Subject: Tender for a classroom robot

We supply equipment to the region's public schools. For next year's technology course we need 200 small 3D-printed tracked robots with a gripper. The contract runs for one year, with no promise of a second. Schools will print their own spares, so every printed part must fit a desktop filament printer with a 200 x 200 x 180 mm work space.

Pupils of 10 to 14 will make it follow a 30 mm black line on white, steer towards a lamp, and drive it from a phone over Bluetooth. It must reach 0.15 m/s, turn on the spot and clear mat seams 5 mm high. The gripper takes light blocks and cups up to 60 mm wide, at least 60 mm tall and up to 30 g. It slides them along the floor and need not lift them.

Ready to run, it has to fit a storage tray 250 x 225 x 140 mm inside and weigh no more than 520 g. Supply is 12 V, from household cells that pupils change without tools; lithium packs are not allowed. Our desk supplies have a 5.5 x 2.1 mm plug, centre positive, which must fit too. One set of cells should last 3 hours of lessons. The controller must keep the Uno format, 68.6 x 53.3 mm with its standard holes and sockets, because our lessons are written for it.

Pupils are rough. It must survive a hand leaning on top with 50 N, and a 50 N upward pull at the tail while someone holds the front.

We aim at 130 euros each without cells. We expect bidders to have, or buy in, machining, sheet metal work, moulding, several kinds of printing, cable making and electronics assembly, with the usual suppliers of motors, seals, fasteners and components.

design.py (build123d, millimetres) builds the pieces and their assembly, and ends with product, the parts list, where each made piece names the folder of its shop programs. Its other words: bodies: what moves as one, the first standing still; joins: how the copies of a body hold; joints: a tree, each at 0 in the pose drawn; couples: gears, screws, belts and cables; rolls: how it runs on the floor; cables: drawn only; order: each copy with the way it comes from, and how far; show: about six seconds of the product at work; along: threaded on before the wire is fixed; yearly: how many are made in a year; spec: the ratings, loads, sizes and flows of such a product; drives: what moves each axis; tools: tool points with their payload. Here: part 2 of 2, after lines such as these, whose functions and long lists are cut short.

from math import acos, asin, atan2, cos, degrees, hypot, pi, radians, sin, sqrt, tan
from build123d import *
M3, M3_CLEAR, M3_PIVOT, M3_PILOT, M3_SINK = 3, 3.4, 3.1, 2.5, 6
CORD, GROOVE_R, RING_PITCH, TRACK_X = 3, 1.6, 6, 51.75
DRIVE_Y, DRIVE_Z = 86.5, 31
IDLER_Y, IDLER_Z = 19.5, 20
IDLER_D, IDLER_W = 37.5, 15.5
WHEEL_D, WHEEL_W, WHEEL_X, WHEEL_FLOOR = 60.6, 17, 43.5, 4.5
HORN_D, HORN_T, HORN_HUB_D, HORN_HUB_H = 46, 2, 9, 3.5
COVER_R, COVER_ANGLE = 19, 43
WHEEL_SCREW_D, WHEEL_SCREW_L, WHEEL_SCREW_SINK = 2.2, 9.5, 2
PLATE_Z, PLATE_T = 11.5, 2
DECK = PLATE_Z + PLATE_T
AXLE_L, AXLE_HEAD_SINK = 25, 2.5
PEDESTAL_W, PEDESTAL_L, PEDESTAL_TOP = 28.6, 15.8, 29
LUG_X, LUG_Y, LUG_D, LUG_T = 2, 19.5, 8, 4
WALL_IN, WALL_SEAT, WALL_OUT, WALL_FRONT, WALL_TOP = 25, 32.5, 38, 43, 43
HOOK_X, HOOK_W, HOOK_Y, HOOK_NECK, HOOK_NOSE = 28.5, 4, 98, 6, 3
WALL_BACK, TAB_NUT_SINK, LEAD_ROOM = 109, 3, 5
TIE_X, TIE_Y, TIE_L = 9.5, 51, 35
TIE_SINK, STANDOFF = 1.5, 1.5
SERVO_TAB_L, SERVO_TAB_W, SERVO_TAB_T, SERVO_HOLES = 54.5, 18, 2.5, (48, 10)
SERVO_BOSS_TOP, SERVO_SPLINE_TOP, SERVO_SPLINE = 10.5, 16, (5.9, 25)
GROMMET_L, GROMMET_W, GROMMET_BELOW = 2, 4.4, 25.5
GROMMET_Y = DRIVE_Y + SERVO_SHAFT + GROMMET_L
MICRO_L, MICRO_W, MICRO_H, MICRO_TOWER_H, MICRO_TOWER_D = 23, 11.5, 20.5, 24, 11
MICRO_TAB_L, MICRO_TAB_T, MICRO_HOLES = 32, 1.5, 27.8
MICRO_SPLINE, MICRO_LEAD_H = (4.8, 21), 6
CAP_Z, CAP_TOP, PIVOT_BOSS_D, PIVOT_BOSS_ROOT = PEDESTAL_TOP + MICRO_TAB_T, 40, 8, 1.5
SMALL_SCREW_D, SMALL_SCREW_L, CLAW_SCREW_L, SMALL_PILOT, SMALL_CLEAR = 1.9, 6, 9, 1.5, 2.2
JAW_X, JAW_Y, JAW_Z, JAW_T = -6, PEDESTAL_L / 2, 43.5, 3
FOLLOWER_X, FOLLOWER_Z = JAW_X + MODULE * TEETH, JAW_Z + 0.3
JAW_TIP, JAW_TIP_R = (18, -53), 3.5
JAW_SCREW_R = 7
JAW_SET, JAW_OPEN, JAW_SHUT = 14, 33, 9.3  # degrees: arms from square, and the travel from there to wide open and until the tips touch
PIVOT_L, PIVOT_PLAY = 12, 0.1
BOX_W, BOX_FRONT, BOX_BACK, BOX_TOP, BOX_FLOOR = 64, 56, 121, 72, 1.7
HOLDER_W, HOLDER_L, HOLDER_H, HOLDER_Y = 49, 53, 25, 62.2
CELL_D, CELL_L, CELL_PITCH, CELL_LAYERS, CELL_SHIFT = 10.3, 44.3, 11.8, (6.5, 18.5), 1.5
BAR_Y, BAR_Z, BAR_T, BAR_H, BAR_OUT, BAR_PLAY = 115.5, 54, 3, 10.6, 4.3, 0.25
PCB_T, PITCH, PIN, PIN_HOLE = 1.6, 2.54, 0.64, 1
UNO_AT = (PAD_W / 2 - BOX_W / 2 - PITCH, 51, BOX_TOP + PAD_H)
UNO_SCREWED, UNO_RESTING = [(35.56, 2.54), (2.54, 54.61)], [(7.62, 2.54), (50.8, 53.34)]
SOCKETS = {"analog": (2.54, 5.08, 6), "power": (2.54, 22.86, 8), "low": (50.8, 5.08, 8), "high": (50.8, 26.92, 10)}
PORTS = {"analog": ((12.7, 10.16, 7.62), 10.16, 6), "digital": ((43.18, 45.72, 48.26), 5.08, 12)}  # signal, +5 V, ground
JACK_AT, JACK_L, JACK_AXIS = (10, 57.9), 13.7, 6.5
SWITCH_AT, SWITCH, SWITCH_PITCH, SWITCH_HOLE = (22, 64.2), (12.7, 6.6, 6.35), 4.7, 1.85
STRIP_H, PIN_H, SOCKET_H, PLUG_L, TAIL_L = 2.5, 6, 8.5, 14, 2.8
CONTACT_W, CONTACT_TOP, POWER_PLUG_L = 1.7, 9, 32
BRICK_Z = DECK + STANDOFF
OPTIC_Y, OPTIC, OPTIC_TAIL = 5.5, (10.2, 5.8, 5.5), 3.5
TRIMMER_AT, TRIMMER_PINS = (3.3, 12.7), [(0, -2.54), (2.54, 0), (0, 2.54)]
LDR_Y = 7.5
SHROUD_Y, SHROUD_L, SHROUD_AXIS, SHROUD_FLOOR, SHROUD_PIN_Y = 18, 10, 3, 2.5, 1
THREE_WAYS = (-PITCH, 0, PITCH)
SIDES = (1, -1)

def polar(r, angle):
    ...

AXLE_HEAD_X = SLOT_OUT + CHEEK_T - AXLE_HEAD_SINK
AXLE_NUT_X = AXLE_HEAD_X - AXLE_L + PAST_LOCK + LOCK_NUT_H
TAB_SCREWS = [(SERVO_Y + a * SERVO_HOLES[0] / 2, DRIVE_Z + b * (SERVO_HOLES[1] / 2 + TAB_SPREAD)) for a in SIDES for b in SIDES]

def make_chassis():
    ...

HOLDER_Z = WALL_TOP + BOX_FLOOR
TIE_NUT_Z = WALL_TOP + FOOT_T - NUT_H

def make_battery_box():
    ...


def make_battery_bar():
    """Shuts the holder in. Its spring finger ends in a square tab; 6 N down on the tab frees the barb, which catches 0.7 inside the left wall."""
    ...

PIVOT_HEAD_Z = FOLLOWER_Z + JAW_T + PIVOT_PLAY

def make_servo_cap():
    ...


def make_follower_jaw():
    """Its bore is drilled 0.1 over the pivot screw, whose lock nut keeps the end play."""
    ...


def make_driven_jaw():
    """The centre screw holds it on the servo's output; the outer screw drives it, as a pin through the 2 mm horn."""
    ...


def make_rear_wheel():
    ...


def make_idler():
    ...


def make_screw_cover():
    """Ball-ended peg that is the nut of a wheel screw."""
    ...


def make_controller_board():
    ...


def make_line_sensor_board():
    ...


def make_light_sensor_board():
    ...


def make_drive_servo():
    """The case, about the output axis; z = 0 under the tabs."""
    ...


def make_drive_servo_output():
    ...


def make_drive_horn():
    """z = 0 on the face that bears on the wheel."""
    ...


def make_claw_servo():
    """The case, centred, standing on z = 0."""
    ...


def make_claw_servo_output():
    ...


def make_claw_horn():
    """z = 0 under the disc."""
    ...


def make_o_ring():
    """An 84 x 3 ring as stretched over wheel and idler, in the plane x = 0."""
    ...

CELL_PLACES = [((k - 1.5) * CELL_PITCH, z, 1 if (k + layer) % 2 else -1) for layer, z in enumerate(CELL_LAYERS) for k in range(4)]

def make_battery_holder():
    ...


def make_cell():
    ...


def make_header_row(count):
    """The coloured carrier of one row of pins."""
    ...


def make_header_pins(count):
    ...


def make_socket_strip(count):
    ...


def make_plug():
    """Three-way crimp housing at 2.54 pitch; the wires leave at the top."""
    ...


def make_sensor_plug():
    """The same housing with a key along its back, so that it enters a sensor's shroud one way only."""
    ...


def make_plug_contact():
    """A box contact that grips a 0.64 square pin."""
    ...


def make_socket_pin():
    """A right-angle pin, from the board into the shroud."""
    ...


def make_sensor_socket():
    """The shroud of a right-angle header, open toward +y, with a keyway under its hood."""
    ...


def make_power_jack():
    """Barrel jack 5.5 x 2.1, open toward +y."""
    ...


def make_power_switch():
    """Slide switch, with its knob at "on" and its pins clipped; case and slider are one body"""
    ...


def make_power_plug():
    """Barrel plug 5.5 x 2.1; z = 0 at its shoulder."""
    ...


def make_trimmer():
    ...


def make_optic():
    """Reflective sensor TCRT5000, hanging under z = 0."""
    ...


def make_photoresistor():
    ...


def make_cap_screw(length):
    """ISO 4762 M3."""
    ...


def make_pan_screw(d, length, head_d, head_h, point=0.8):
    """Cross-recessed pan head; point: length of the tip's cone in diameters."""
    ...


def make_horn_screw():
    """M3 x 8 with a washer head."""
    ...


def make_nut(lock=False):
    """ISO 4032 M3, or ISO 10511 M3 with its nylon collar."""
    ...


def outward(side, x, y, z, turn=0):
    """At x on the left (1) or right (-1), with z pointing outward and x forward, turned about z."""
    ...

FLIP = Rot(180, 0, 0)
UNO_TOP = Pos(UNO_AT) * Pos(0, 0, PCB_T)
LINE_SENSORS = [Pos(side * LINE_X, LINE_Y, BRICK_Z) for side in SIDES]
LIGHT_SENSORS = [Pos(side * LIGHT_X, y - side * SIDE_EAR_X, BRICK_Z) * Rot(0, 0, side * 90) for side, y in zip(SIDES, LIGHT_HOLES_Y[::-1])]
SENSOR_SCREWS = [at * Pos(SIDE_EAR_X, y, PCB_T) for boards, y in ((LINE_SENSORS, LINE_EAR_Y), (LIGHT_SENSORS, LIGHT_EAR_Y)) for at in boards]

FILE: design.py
SENSOR_SOCKETS = [at * Pos(0, SHROUD_Y, PCB_T) for at in LINE_SENSORS + LIGHT_SENSORS]
SENSOR_PLUGS = [at * Pos(0, SHROUD_FLOOR, SHROUD_AXIS) * Rot(-90, 0, 0) for at in SENSOR_SOCKETS]
WHEELS = [outward(side, WHEEL_X, DRIVE_Y, DRIVE_Z, -COVER_ANGLE) for side in SIDES]
DRIVEN_JAW = Pos(JAW_X, JAW_Y, JAW_Z) * Rot(0, 0, JAW_SET)
FOLLOWER_JAW = Pos(FOLLOWER_X, JAW_Y, FOLLOWER_Z) * Rot(0, 0, -JAW_SET)
POWER_PLUG = UNO_TOP * Pos(JACK_AT[0], JACK_AT[1] + JACK_L, JACK_AXIS) * Rot(-90, 0, 0)
HOLDER = Pos(0, HOLDER_Y + HOLDER_L / 2, HOLDER_Z)


def port(bank, number):
    """The plug on a three-pin port, counted from the front; its x points from ground to signal."""
    (signal, supply, ground), y, _ = PORTS[bank]
    return UNO_TOP * Pos(supply, y + number * PITCH, STRIP_H) * Rot(0, 0, 0 if signal > ground else 180)


PORT_PLUGS = {"right drive": port("digital", 0), "left drive": port("digital", 1), "left line": port("digital", 4), "right line": port("digital", 5),
              "claw": port("analog", 0), "left light": port("analog", 2), "right light": port("analog", 3)}


# ---------------------------------------------------------------- leads

FLAT_WIRE_D, TWISTED_WIRE_D, TWIST_PITCH, LEAD_STEP, FAN_L = 1.3, 1.5, 32, 4, 12
SENSOR_WIRES = ("black rubber", "#d8302c plastic", "#f0c418 plastic")  # ground, +5 V, signal
DRIVE_WIRES = ("black rubber", "#d8302c plastic", "white plastic")
CLAW_WIRES = ("#6a3a22 plastic", "#d8302c plastic", "#f08a1c plastic")


def lead(start, way, end, finishes, plugs, twisted=False):
    """Wires side by side or twisted. They leave start along its z and enter end against its z, in a row along the x of each.

    plugs: for each end, whether the wires fan out into a plug and run on to its contacts.
    """
    first, last, d = Plane(start), Plane(end), TWISTED_WIRE_D if twisted else FLAT_WIRE_D
    pitches = [PITCH if plug else d for plug in plugs]
    path = Edge.make_spline([first.origin, *map(Vector, way), last.origin], tangents=[first.z_dir, -last.z_dir], scale=False)
    count = round(path.length / LEAD_STEP)
    spine = [(path @ (k / count), path % (k / count)) for k in range(count + 1)]
    across = [first.x_dir]
    for _, along in spine[1:]:
        across.append((across[-1] - along * across[-1].dot(along)).normalized())
    roll = atan2(across[-1].cross(last.x_dir).dot(spine[-1][1]), across[-1].dot(last.x_dir))
    roll += 2 * pi * round((path.length - FAN_L) / TWIST_PITCH) * twisted
    ease = lambda t: sin(pi / 2 * min(max(t, 0), 1)) ** 2
    wires = []
    for k, finish in enumerate(finishes):
        place, points = k - (len(finishes) - 1) / 2, []
        for i, ((point, along), u) in enumerate(zip(spine, across)):
            run = path.length * i / count
            a, b = polar(0.7 * d, 90 - 120 * place) if twisted else (place * d, 0)
            for pitch, share in zip(pitches, (1 - ease(run / FAN_L), 1 - ease((path.length - run) / FAN_L))):
                a, b = a + (place * pitch - a) * share, b * (1 - share)
            turn = roll * min(max((run - FAN_L / 2) / (path.length - FAN_L), 0), 1)
            points.append(point + u * (a * cos(turn) - b * sin(turn)) + along.cross(u) * (a * sin(turn) + b * cos(turn)))
        ways = [first.z_dir, *((q - p).normalized() for p, q in zip(points, points[2:])), -last.z_dir]
        if plugs[0]:
            points, ways = [points[0] - ways[0] * (PLUG_L - CONTACT_TOP), *points], [ways[0], *ways]
        if plugs[1]:
            points, ways = [*points, points[-1] + ways[-1] * (PLUG_L - CONTACT_TOP)], [*ways, ways[-1]]
        wires.append({"d": d, "finish": finish, "through": [["frame", [round(v, 2) for v in p], [round(v, 3) for v in w]] for p, w in zip(points, ways)]})
    return wires


def outlet(at, way, across):
    return Plane(at, x_dir=across, z_dir=way).location


PLUG_BACK = Pos(0, 0, PLUG_L)
# Each way runs from the controller to the sensor or servo
SENSOR_WAYS = {
    "left line": [(15, 66, 96), (23, 65, 102), (33, 65, 94), (37, 70, 80), (41, 70, 67), (44, 60, 57), (40, 50, 50), (28, 40, 47), (17, 35, 48),
                  (7, 37, 44), (7, 38, 35), (16, 42, 29), (22, 42, 23)],
    "right line": [(13, 69, 96), (17, 72, 105), (27, 73, 102), (30, 64, 91), (33, 56, 82), (28, 46, 75), (16, 46, 66), (5, 47, 56), (3, 43, 48),
                   (-4, 41, 40), (-17, 44, 34), (-21, 44, 24)],
    "left light": [(-21, 66, 96), (-12, 60, 101), (-6, 51, 88), (7, 42, 77), (18, 41, 67), (28, 42, 57), (28, 33, 49), (23, 31, 40), (28, 35, 33),
                   (40, 40, 34), (48, 45, 26), (54, 45, 21)],
    "right light": [(-19, 69, 98), (-13, 69, 103), (14, 76, 100), (33, 80, 90), (43, 86, 73), (41, 73, 63), (41, 56, 50), (37, 41, 45), (20, 33, 45),
                    (4, 33, 36), (-18, 40, 37), (-39, 39, 33), (-48, 45, 26), (-54, 48, 21)],
}
DRIVE_WAYS = {
    "right drive": [(11, 56, 99), (6, 54, 103), (0, 52, 103), (-12, 55, 102), (-22, 63, 104), (-22, 71, 104), (-10, 78, 96), (9, 81, 87),
                    (21, 88, 88), (22, 96, 97), (6, 102, 111), (-5, 108, 117), (-18, 114, 112), (-29, 120, 104), (-30, 127, 92), (-30, 127, 70),
                    (-29, 126, 49), (-21, 123, 37), (-9, 113, 32)],
    "left drive": [(14, 60, 98), (11, 65, 102), (2, 75, 97), (2, 83, 92), (17, 90, 87), (29, 97, 89), (21, 110, 102), (5, 114, 110), (-3, 121, 105),
                   (-5, 126, 92), (8, 126, 86), (23, 125, 78), (28, 124, 62), (28, 124, 48), (20, 122, 37), (9, 113, 32)],
}
CLAW_WAY = [(-20, 60, 97), (-14, 55, 100), (-9, 48, 94), (-16, 43, 85), (-36, 44, 68), (-51, 31, 56), (-52, 21, 47), (-43, 19, 43), (-38, 18, 35),
            (-32, 21, 32), (-25, 26, 35), (-20, 31, 43), (-11, 31, 49), (-2, 31, 51), (4, 31, 46), (4, 29, 37), (-3, 25, 29), (-13, 21, 29),
            (-18, 15, 29), (-18, 9, 24)]
POWER_WAY = [(-22, 160, 81), (-21, 165, 73), (-20, 159, 65), (-19, 140, 66), (-18, 125, 67)]


def leads():
    wires = []
    for (name, way), plug in zip(SENSOR_WAYS.items(), SENSOR_PLUGS):
        wires += lead(PORT_PLUGS[name] * PLUG_BACK, way, plug * PLUG_BACK, SENSOR_WIRES, (True, True), twisted=True)
    for (name, way), side in zip(DRIVE_WAYS.items(), SIDES[::-1]):
        grommet = outlet((side * (WALL_SEAT - GROMMET_BELOW), GROMMET_Y, DRIVE_Z), (0, 1, 0), (0, 0, side))
        wires += lead(PORT_PLUGS[name] * PLUG_BACK, way, grommet, DRIVE_WIRES, (True, False))
    wires += lead(PORT_PLUGS["claw"] * PLUG_BACK, CLAW_WAY, outlet((-MICRO_L / 2, JAW_Y, DECK + MICRO_LEAD_H), (-1, 0, 0), (0, 1, 0)), CLAW_WIRES, (True, False))
    holder = outlet((-18, HOLDER_Y + HOLDER_L, HOLDER_Z + HOLDER_H - 2.2), (0, 1, 0), (-1, 0, 0))
    return wires + lead(POWER_PLUG * Pos(0, 0, POWER_PLUG_L), POWER_WAY, holder, ("black rubber", "black rubber"), (False, False))


if __name__ == "__main__":
    wheel, idler, cover, ring = make_rear_wheel(), make_idler(), make_screw_cover(), make_o_ring()
    servo, output, horn = make_drive_servo(), make_drive_servo_output(), make_drive_horn()
    line_board, light_board = make_line_sensor_board(), make_light_sensor_board()
    socket, plug, trimmer, optic, ldr, cell = make_sensor_socket(), make_plug(), make_trimmer(), make_optic(), make_photoresistor(), make_cell()
    short_row, long_row, eight_way = make_header_row(PORTS["analog"][2]), make_header_row(PORTS["digital"][2]), make_socket_strip(8)
    socket_pin, contact, sensor_plug = make_socket_pin(), make_plug_contact(), make_sensor_plug()
    m3x10, m3x16, axle, tie = (make_cap_screw(length) for length in (10, 16, AXLE_L, TIE_L))
    nut, lock_nut = make_nut(), make_nut(lock=True)
    wheel_screw, horn_screw = make_pan_screw(WHEEL_SCREW_D, WHEEL_SCREW_L, 4.2, 1.8), make_horn_screw()
    small_screw, claw_screw = (make_pan_screw(SMALL_SCREW_D, length, 3.6, 1.5) for length in (SMALL_SCREW_L, CLAW_SCREW_L))
    row_at = lambda bank, k: UNO_TOP * Pos(PORTS[bank][0][k], PORTS[bank][1])
    socket_at = lambda name: UNO_TOP * Pos(*SOCKETS[name][:2])
    assembly = Compound(children=[
        Pos(0, 0, 0) * make_chassis(),  # Chassis-1
        Pos(0, 0, 0) * make_battery_box(),  # Battery box-1
        Pos(0, BAR_Y + BAR_T, BAR_Z) * Rot(90, 0, 0) * make_battery_bar(),  # Battery bar-1
        Pos(0, JAW_Y, 0) * make_servo_cap(),  # Servo cap-1
        DRIVEN_JAW * make_driven_jaw(),  # Driven jaw-1
        FOLLOWER_JAW * make_follower_jaw(),  # Follower jaw-1
        *[at * wheel for at in WHEELS],  # Rear wheel
        *[at * Pos(s * COVER_R, 0, WHEEL_FLOOR + HORN_T) * cover for at in WHEELS for s in SIDES],  # Screw cover
        *[outward(side, TRACK_X - IDLER_W / 2, IDLER_Y, IDLER_Z) * idler for side in SIDES],  # Idler
        *[Pos(side * (TRACK_X + s * RING_PITCH / 2), 0, 0) * ring for side in SIDES for s in (-1, 1)],  # O ring
        *[outward(side, WALL_SEAT, DRIVE_Y, DRIVE_Z) * servo for side in SIDES],  # Drive servo
        *[at * Pos(0, 0, WALL_SEAT - WHEEL_X) * output for at in WHEELS],  # Drive servo output
        *[at * Pos(0, 0, WHEEL_FLOOR) * horn for at in WHEELS],  # Drive horn
        *[at * Pos(0, 0, WHEEL_FLOOR + HORN_T) * horn_screw for at in WHEELS],  # Horn screw
        *[at * Pos(s * COVER_R, 0, WHEEL_SCREW_SINK) * FLIP * wheel_screw for at in WHEELS for s in SIDES],  # Wheel screw
        Pos(0, JAW_Y, DECK) * make_claw_servo(),  # Claw servo-1
        DRIVEN_JAW * Pos(0, 0, DECK - JAW_Z) * make_claw_servo_output(),  # Claw servo output-1
        DRIVEN_JAW * Pos(0, 0, -HORN_T) * make_claw_horn(),  # Claw horn-1
        DRIVEN_JAW * Pos(0, 0, JAW_T) * claw_screw,  # Claw screw-1
        DRIVEN_JAW * Pos(-JAW_SCREW_R, 0, JAW_T) * small_screw,  # Small screw-1
        *[Pos(side * MICRO_HOLES / 2, JAW_Y, PEDESTAL_TOP) * FLIP * small_screw for side in SIDES],  # Small screw
        Pos(LUG_X, LUG_Y, CAP_Z + LUG_T) * m3x10,  # Lug screw-1
        Pos(FOLLOWER_X, JAW_Y, PIVOT_HEAD_Z) * make_cap_screw(PIVOT_L),  # Pivot screw-1
        *[outward(side, AXLE_HEAD_X, IDLER_Y, IDLER_Z) * axle for side in SIDES],  # Axle screw
        *[outward(side, AXLE_NUT_X, IDLER_Y, IDLER_Z, 30) * FLIP * lock_nut for side in SIDES],  # Lock nut
        Pos(FOLLOWER_X, JAW_Y, CAP_TOP) * Rot(0, 0, 30) * FLIP * lock_nut,  # Lock nut-3
        *[outward(side, WALL_SEAT + SERVO_TAB_T, y, z) * m3x16 for side in SIDES for y, z in TAB_SCREWS],  # Servo screw
        *[outward(side, WALL_IN + TAB_NUT_SINK, y, z, 30) * FLIP * nut for side in SIDES for y, z in TAB_SCREWS],  # Nut
        *[at * m3x10 for at in SENSOR_SCREWS],  # Sensor screw
        *[at * Pos(0, 0, PLATE_Z - BRICK_Z - PCB_T) * FLIP * nut for at in SENSOR_SCREWS],  # Nut
        *[Pos(side * TIE_X, TIE_Y, PLATE_Z + TIE_SINK) * FLIP * tie for side in SIDES],  # Box screw
        *[Pos(side * TIE_X, TIE_Y, TIE_NUT_Z) * Rot(0, 0, 30) * nut for side in SIDES],  # Nut
        *[UNO_TOP * Pos(x, y) * m3x10 for x, y in UNO_SCREWED],  # Board screw
        HOLDER * make_battery_holder(),  # Battery holder-1
        *[HOLDER * Pos(x, way * (CELL_SHIFT - CELL_L / 2), z) * Rot(-90 * way, 0, 0) * cell for x, z, way in CELL_PLACES],  # Cell
        Pos(UNO_AT) * make_controller_board(),  # Controller board-1
        socket_at("analog") * make_socket_strip(6),  # Six way socket-1
        *[socket_at(name) * eight_way for name in ("power", "low")],  # Eight way socket
        socket_at("high") * make_socket_strip(10),  # Ten way socket-1
        row_at("analog", 0) * short_row,  # Analog signal row-1
        row_at("analog", 1) * short_row,  # Analog supply row-1
        row_at("analog", 2) * short_row,  # Analog ground row-1
        row_at("analog", 1) * make_header_pins(PORTS["analog"][2]),  # Analog pins-1
        row_at("digital", 0) * long_row,  # Digital signal row-1
        row_at("digital", 1) * long_row,  # Digital supply row-1
        row_at("digital", 2) * long_row,  # Digital ground row-1
        row_at("digital", 1) * make_header_pins(PORTS["digital"][2]),  # Digital pins-1
        UNO_TOP * Pos(*JACK_AT) * make_power_jack(),  # Power jack-1
        UNO_TOP * Pos(*SWITCH_AT) * make_power_switch(),  # Power switch-1
        POWER_PLUG * make_power_plug(),  # Power plug-1
        *[at * line_board for at in LINE_SENSORS],  # Line sensor board
        *[at * Pos(0, OPTIC_Y) * optic for at in LINE_SENSORS],  # Reflective sensor
        *[at * Pos(*TRIMMER_AT, PCB_T) * trimmer for at in LINE_SENSORS],  # Trimmer
        *[at * light_board for at in LIGHT_SENSORS],  # Light sensor board
        *[at * Pos(0, LDR_Y, PCB_T) * ldr for at in LIGHT_SENSORS],  # Photoresistor
        *[at * socket for at in SENSOR_SOCKETS],  # Sensor socket
        *[at * Pos(x, 0, 0) * socket_pin for at in SENSOR_SOCKETS for x in THREE_WAYS],  # Socket pin
        *[at * sensor_plug for at in SENSOR_PLUGS],  # Sensor plug
        *[at * Pos(x, 0, 0) * contact for at in SENSOR_PLUGS for x in THREE_WAYS],  # Sensor plug contact
        *[at * plug for at in PORT_PLUGS.values()],  # Plug
        *[at * Pos(x, 0, 0) * contact for at in PORT_PLUGS.values() for x in THREE_WAYS],  # Plug contact
    ])


# ---------------------------------------------------------------- product

def copies(name, *numbers):
    return [f"{name}-{n}" for n in numbers]


def printed(folder):
    return {"folder": folder, "material": "PLA", "finish": "#4f9e34 plastic"}


def circuit(folder):
    return {"folder": folder, "material": "FR4", "finish": "white plastic"}


def bought(name, finish, material, grams, **more):
    return {"bought": name, "finish": finish, "material": material, "grams": grams, **more}


def fastener(name, finish="blackened steel"):
    return {"bought": name, "finish": finish}


def thread(male, pitch, top, bottom):
    return [{"male": male, "d": M3, "pitch": pitch, "from": [0, 0, top], "to": [0, 0, bottom]}]


DRIVE_SERVO = "continuous rotation servo SM-S4303R, 4.8 to 6 V, 0.35 N m, 55 rpm, 250:1 gear train, with three-wire lead"
CLAW_SERVO = "micro servo ES08A, 4.8 to 6 V, 0.15 N m, 0.12 s per 60 degrees, with three-wire lead"
PORT_HEADER = "pin header 3 x {}, 2.54 pitch, 3 A, colour coded"
SOCKET = "shrouded right-angle pin header 1 x 3, polarised, 2.54 pitch, 3 A"
PLUG = "three-way crimp plug, 2.54 pitch, 3 A"
KEYED_PLUG = "three-way crimp plug, polarised, 2.54 pitch, 3 A"
FORMING_SCREW = bought("socket cap screw M3 x 10, forming its thread in the print", "blackened steel", "bolt steel 23MnB4", 1, threads=thread(True, -0.5, 0, -10))
ROW_FINISHES = {"signal": "#e6c35a plastic", "supply": "#e0505a plastic", "ground": "black plastic"}
ON_CONTROLLER = [["Six way socket-1"], ["Eight way socket-1"], ["Eight way socket-2"], ["Ten way socket-1"], ["Power jack-1"], ["Power switch-1"],
                 *[[f"{bank} pins-1", *[f"{bank} {use} row-1" for use in ROW_FINISHES]] for bank in ("Analog", "Digital")]]
TRACKS = [(1, "left", 1), (2, "right", -1)]
UP, DOWN = [0, 0, 1], [0, 0, -1]


def put(names, way, travel):
    return {"put": names, "from": way, "travel": travel}


def socket_unit(n):
    return [f"Sensor socket-{n}", *copies("Socket pin", *range(3 * n - 2, 3 * n + 1))]


def plug_unit(n, name="Plug"):
    return [f"{name}-{n}", *copies(f"{name} contact", *range(3 * n - 2, 3 * n + 1))]


def side_steps(n, side):
    """Servo, line sensor, idler, wheel, rings and light sensor of one side."""
    out, inward = [side, 0, 0], [-side, 0, 0]
    pair, four = (2 * n - 1, 2 * n), range(4 * n - 3, 4 * n + 1)
    return [
        put(copies("Nut", *four), inward, 7), put([f"Drive servo-{n}", f"Drive servo output-{n}"], out, 40), put(copies("Servo screw", *four), out, 22),
        {"group": f"line sensor {n}", "steps": [{"put": [f"Line sensor board-{n}"]}, put([f"Reflective sensor-{n}"], DOWN, 6), put([f"Trimmer-{n}"], UP, 6),
                                                put(socket_unit(n), UP, 6), put(plug_unit(n, "Sensor plug"), [0, 1, 0], 10)]},
        put([f"@line sensor {n}"], UP, 30),
        put([f"Lock nut-{n}"], inward, 4.5), put([f"Idler-{n}"], UP, 35), put([f"Axle screw-{n}"], out, 30),
        put([f"Sensor screw-{n}"], UP, 25), put([f"Nut-{n + 8}"], DOWN, 6),
        {"group": f"wheel {n}", "steps": [{"put": [f"Rear wheel-{n}"]}, put([f"Drive horn-{n}"], out, 20),
                                          put(copies("Wheel screw", *pair), inward, 12), put(copies("Screw cover", *pair), out, 15)]},
        put([f"@wheel {n}"], out, 20), put([f"Horn screw-{n}"], out, 20),
        {"put": copies("O ring", *pair), "in_place": "threaded"},  # looped over the wing and stretched 5% into the grooves
        {"group": f"light sensor {n}", "steps": [{"put": [f"Light sensor board-{n}"]}, put([f"Photoresistor-{n}"], UP, 6),
                                                 put(socket_unit(n + 2), UP, 6), put(plug_unit(n + 2, "Sensor plug"), inward, 10)]},
        put([f"@light sensor {n}"], UP, 20), put([f"Sensor screw-{n + 2}"], UP, 15), put([f"Nut-{n + 10}"], DOWN, 6),
    ]


product = {
    "name": "Printbot Beetle, tracked robot with pincer",
    "yearly": 200,
    "pieces": {
        "Chassis": printed("chassis"),
        "Battery box": printed("battery_box"),
        "Battery bar": printed("battery_bar"),
        "Servo cap": printed("servo_cap"),
        "Driven jaw": printed("driven_jaw"),
        "Follower jaw": printed("follower_jaw"),
        "Rear wheel": printed("rear_wheel"),
        "Screw cover": printed("screw_cover"),
        "Idler": printed("idler"),
        "Controller board": circuit("controller_board"),
        "Line sensor board": circuit("line_sensor_board"),
        "Light sensor board": circuit("light_sensor_board"),
        "O ring": bought("O-ring 84 x 3 NBR 70, as a round belt", "black rubber", "rubber NBR", 2.3),
        "Drive servo": bought(DRIVE_SERVO, "black plastic", "ABS", 38),
        "Drive servo output": bought(DRIVE_SERVO, "white plastic", "acetal (POM)", 2,
                                     threads=thread(False, 0.5, SERVO_SPLINE_TOP, SERVO_SPLINE_TOP - 8)),
        "Drive horn": bought("round servo horn 46, 25-tooth spline", "black plastic", "PA6", 4),
        "Claw servo": bought(CLAW_SERVO, "black plastic", "ABS", 8.5),
        "Claw servo output": bought(CLAW_SERVO, "white plastic", "acetal (POM)", 0.5),
        "Claw horn": bought("round micro servo horn 19, 21-tooth spline", "white plastic", "PA6", 0.7),
        "Battery holder": bought("battery holder 8 x AAA in series, 12 V, spring contacts, with lead", "black plastic", "PP", 18),
        "Cell": {"bought": "CELL AAA", "finish": "nickel", "grams": 11.5},
        "Power jack": bought("barrel jack 5.5 x 2.1 PJ-102AH, 5 A", "black plastic", "PBT-GF30", 1.5),
        "Power switch": bought("slide switch 1101M2S3CQE2, 6 A at 28 V DC", "black plastic", "PA6-GF30", 1.5),
        "Power plug": bought("barrel plug 5.5 x 2.1, 3 A, centre positive", "black plastic", "PVC", 4),
        "Six way socket": bought("socket strip 1 x 6, 2.54 pitch", "black plastic", "PBT-GF30", 0.5),
        "Eight way socket": bought("socket strip 1 x 8, 2.54 pitch", "black plastic", "PBT-GF30", 0.6),
        "Ten way socket": bought("socket strip 1 x 10, 2.54 pitch", "black plastic", "PBT-GF30", 0.8),
        **{f"{bank.title()} {use} row": bought(PORT_HEADER.format(count), finish, "PBT-GF30", 0.03 * count)
           for bank, (_, _, count) in PORTS.items() for use, finish in ROW_FINISHES.items()},
        **{f"{bank.title()} pins": bought(PORT_HEADER.format(count), "brass", "brass C260", 0.12 * count) for bank, (_, _, count) in PORTS.items()},
        "Sensor socket": bought(SOCKET, "black plastic", "PBT-GF30", 0.5),
        "Socket pin": bought(SOCKET, "brass", "brass C260", 0.05),
        "Sensor plug": bought(KEYED_PLUG, "black plastic", "PA6", 0.3),
        "Sensor plug contact": bought(KEYED_PLUG, "nickel", "phosphor bronze", 0.08),
        "Plug": bought(PLUG, "black plastic", "PA6", 0.25),
        "Plug contact": bought(PLUG, "nickel", "phosphor bronze", 0.08),
        "Reflective sensor": bought("reflective infrared sensor TCRT5000, 950 nm", "#16305a plastic", "PC", 0.4),
        "Trimmer": bought("trimmer potentiometer T73YP 10k", "#1478c8 plastic", "PBT-GF30", 0.4),
        "Photoresistor": bought("photoresistor GL5528, 10k at 10 lux", "#d9a070 plastic", "ceramic", 0.2),
        "Sensor screw": fastener("ISO4762 M3x10"),
        "Board screw": FORMING_SCREW,
        "Lug screw": FORMING_SCREW,
        "Pivot screw": fastener(f"ISO4762 M3x{PIVOT_L}"),
        "Servo screw": fastener("ISO4762 M3x16"),
        "Axle screw": fastener(f"ISO4762 M3x{AXLE_L}"),
        "Box screw": fastener(f"ISO4762 M3x{TIE_L}"),
        "Nut": fastener("ISO4032 M3"),
        "Lock nut": fastener("ISO10511 M3"),
        "Horn screw": bought("washer-head horn screw M3 x 8", "chrome", "cold-heading steel C10C", 0.9, threads=thread(True, 0.5, 0, -8)),
        "Wheel screw": fastener(f"TAPPING {WHEEL_SCREW_D}x{WHEEL_SCREW_L}", "zinc steel"),
        "Claw screw": fastener(f"TAPPING {SMALL_SCREW_D}x{CLAW_SCREW_L}", "chrome"),
        "Small screw": fastener(f"TAPPING {SMALL_SCREW_D}x{SMALL_SCREW_L}", "chrome"),
    },
    "bodies": {
        "frame": ["Chassis-1"],
        **{f"{name} wheel": [f"Rear wheel-{n}", f"Drive servo output-{n}", f"Drive horn-{n}", f"Horn screw-{n}",
                             *copies("Screw cover", 2 * n - 1, 2 * n), *copies("Wheel screw", 2 * n - 1, 2 * n)] for n, name, _ in TRACKS},
        **{f"{name} idler": [f"Idler-{n}"] for n, name, _ in TRACKS},
        "right jaw": ["Driven jaw-1", "Claw servo output-1", "Claw horn-1", "Claw screw-1", "Small screw-1"],
        "left jaw": ["Follower jaw-1"],
    },
    "joins": [
        ["Battery bar-1", "Battery box-1", "snap"],
        *[[nut, "Chassis-1", "press"] for nut in copies("Nut", *range(1, 9))],
        *[[nut, "Battery box-1", "press"] for nut in copies("Nut", 13, 14)],
        ["Lock nut-3", "Servo cap-1", "press"],
        *[[unit[0], "Controller board-1", "solder"] for unit in ON_CONTROLLER],
        *[[part, f"Line sensor board-{n}", "solder"] for n in (1, 2) for part in (f"Reflective sensor-{n}", f"Trimmer-{n}", *socket_unit(n)[1:])],
        *[[part, f"Light sensor board-{n}", "solder"] for n in (1, 2) for part in (f"Photoresistor-{n}", *socket_unit(n + 2)[1:])],
        ["Power plug-1", "Power jack-1", "press"],
        *[[f"Sensor plug contact-{n}", f"Socket pin-{n}", "press"] for n in range(1, 13)],
        *[[contact, f"{bank} pins-1", "press"] for bank, plugs in (("Digital", (1, 2, 3, 4)), ("Analog", (5, 6, 7))) for n in plugs for contact in plug_unit(n)[1:]],
    ],
    "joints": [
        *[{"name": f"{name} drive", "type": "hinge", "on": "frame", "moves": f"{name} wheel",
           "at": [side * TRACK_X, DRIVE_Y, DRIVE_Z], "axis": [1, 0, 0]} for _, name, side in TRACKS],
        # The idlers and the follower turn on plain M3 screws; their lock nuts keep the end play that is set
        *[{"name": f"{name} idler", "type": "hinge", "on": "frame", "moves": f"{name} idler",
           "at": [side * TRACK_X, IDLER_Y, IDLER_Z], "axis": [1, 0, 0]} for _, name, side in TRACKS],
        # The tips just touch at one end of the range and are 77 apart at the other; the controller sets both ends
        {"name": "pincer", "type": "hinge", "on": "frame", "moves": "right jaw", "at": [JAW_X, JAW_Y, JAW_Z], "axis": UP, "range": [-JAW_OPEN, JAW_SHUT]},
        {"name": "follower", "type": "hinge", "on": "frame", "moves": "left jaw", "at": [FOLLOWER_X, JAW_Y, FOLLOWER_Z], "axis": UP, "range": [-JAW_SHUT, JAW_OPEN]},
    ],
    "couples": [
        {"follows": "follower", "drive": "pincer", "ratio": -1, "between": ["Follower jaw-1", "Driven jaw-1"]},
        # Both rings of a side drive its idler; only the outer one is named
        *[{"follows": f"{name} idler", "drive": f"{name} drive", "between": [f"Idler-{n}", f"Rear wheel-{n}"], "belt": f"O ring-{2 * n}"} for n, name, _ in TRACKS],
    ],
    # The servos are sold by their stall torque, which is "peak"; "rated" is taken as a third of it
    "drives": [
        *[{"joint": f"{name} drive", "by": [f"Drive servo-{n}", f"Drive servo output-{n}"], "rated": 0.12, "peak": 0.35, "speed": 330} for n, name, _ in TRACKS],
        {"joint": "pincer", "by": ["Claw servo-1", "Claw servo output-1"], "rated": 0.05, "peak": 0.15, "speed": 500},
    ],
    "tools": [{"on": "Driven jaw-1", "at": list((DRIVEN_JAW * Pos(JAW_TIP_R - JAW_TIP[0], JAW_TIP[1], JAW_T / 2)).position), "payload_kg": 0.03}],
    # It runs on the four rings, which stand 0.7 proud of the wheels; the wheels that carry them are named
    "rolls": {"along": [0, -1, 0], "wheels": [[f"{name} drive", f"Rear wheel-{n}"] for n, name, _ in TRACKS]},
    # Rails. VIN: 12 V from eight AAA cells, by the two-wire lead, barrel plug, jack J1, switch SW1 and the fuse F1, which holds 1.25 A and trips at 2.5 A.
    # It carries 0.2 A when driving and 1.2 A with all servos stalled, or 1.8 A for some seconds as the cells sag to 8.5 V.
    # +5V: 3 A from the step-down converter U2 alone, on the red pin of every port; 1 A for each drive servo and 0.6 A for the claw servo at stall.
    # VCC: 4.7 V, 60 mA for processor and USB bridge, through a diode from +5V or, for programming, through a diode and the 0.5 A fuse F2 from USB.
    # +3V3: 15 mA from the regulator U5 for the Bluetooth module U4, by which a phone drives the robot and works its pincer; serial pins D0 and D1.
    # It also gives up to 50 mA, drawn from VCC, at the 3V3 pin of the Uno power socket J3.
    # The IOREF pin of J3 carries VCC; the last pin beside it is left free.
    # Right and left drive servo: their own driver boards, pulses from pins D2 and D3, flat white leads.
    # Claw servo: pulses from A5, flat orange lead; its current returns through a shunt that ADC6 reads.
    # Left and right line sensor: D6 and D7. Left and right light sensor: A3 and A2. Each has a twisted lead with a keyed plug at the sensor.
    # There is no brake, encoder, fan or stop button: SW1 cuts all drives, with USB plugged in or not.
    "cables": leads(),

    "order": [
        {"put": ["Chassis-1"]},
        *[step for n, _, side in TRACKS for step in side_steps(n, side)],
        {"group": "claw", "steps": [{"put": ["Servo cap-1"]}, put(["Lock nut-3"], [0, 1, 0], 15),
                                    put(["Claw servo-1", "Claw servo output-1"], DOWN, 15), put(copies("Small screw", 2, 3), DOWN, 20)]},
        put(["@claw"], UP, 30), put(["Lug screw-1"], UP, 20),
        put(["Claw horn-1"], UP, 10), put(["Driven jaw-1"], UP, 10), put(["Claw screw-1", "Small screw-1"], UP, 12),
        put(["Follower jaw-1"], UP, 10), put(["Pivot screw-1"], UP, 15),
        {"group": "box", "steps": [{"put": ["Battery box-1"]}, {"put": copies("Nut", 13, 14), "path": [[0, 0, 4], [0, -15, 0]]}]},
        {"put": ["@box"], "path": [[0, HOOK_NOSE, 0], [0, 0, 20]]}, put(copies("Box screw", 1, 2), DOWN, 40),
        {"group": "controller", "steps": [{"put": ["Controller board-1"]}, *[put(unit, UP, 12) for unit in ON_CONTROLLER]]},
        put(["@controller"], UP, 15), put(copies("Board screw", 1, 2), UP, 20),
        {"group": "battery", "steps": [{"put": ["Battery holder-1"]}, put(copies("Cell", 1, 2, 3, 4), DOWN, 15), put(copies("Cell", 5, 6, 7, 8), UP, 15)]},
        put(["@battery"], [0, 1, 0], 65), put(["Battery bar-1"], [-1, 0, 0], 75),
        *[put(plug_unit(n), UP, 15) for n in range(1, 8)],
        put(["Power plug-1"], [0, 1, 0], 15),
    ],
    "show": [
        {"move": {"pincer": -JAW_OPEN}, "seconds": 0.8},
        {"move": {"roll": 160}, "seconds": 1.6},
        {"move": {"pincer": JAW_SHUT}, "seconds": 0.8},
        {"move": {"roll": 0}, "seconds": 1.6},
        {"move": {"pincer": -JAW_OPEN}, "seconds": 0.7},
        {"move": {"pincer": 0}, "seconds": 0.5},
    ],
    "spec": {
        "grams": 455,
        "volts": 12,
        "run_hours": 3,
        # Each jaw takes half of the torque. Closing, it pinches with 1.3 N at its tip for a moment; the controller then eases off to 0.2 A and 0.45 N.
        # That holds 0.27 N by friction. The pincer doesn't lift: its 30 g slide on the floor, which takes 0.15 N.
        "work": [{"drive": "pincer", "by": "motor", "out": "follower", "travel": JAW_OPEN + JAW_SHUT, "newtons": torque / 2, "rated": torque} for torque in (150, 50)],
        # A hand that leans on the battery box, and one that lifts its tail against the hooks
        "loads": [{"on": "Battery box-1", "newtons": 50, "way": DOWN, "at": [0, DRIVE_Y, BOX_TOP]},
                  {"on": "Battery box-1", "newtons": 50, "way": UP, "at": [0, BOX_BACK, WALL_TOP]}],
    },
}
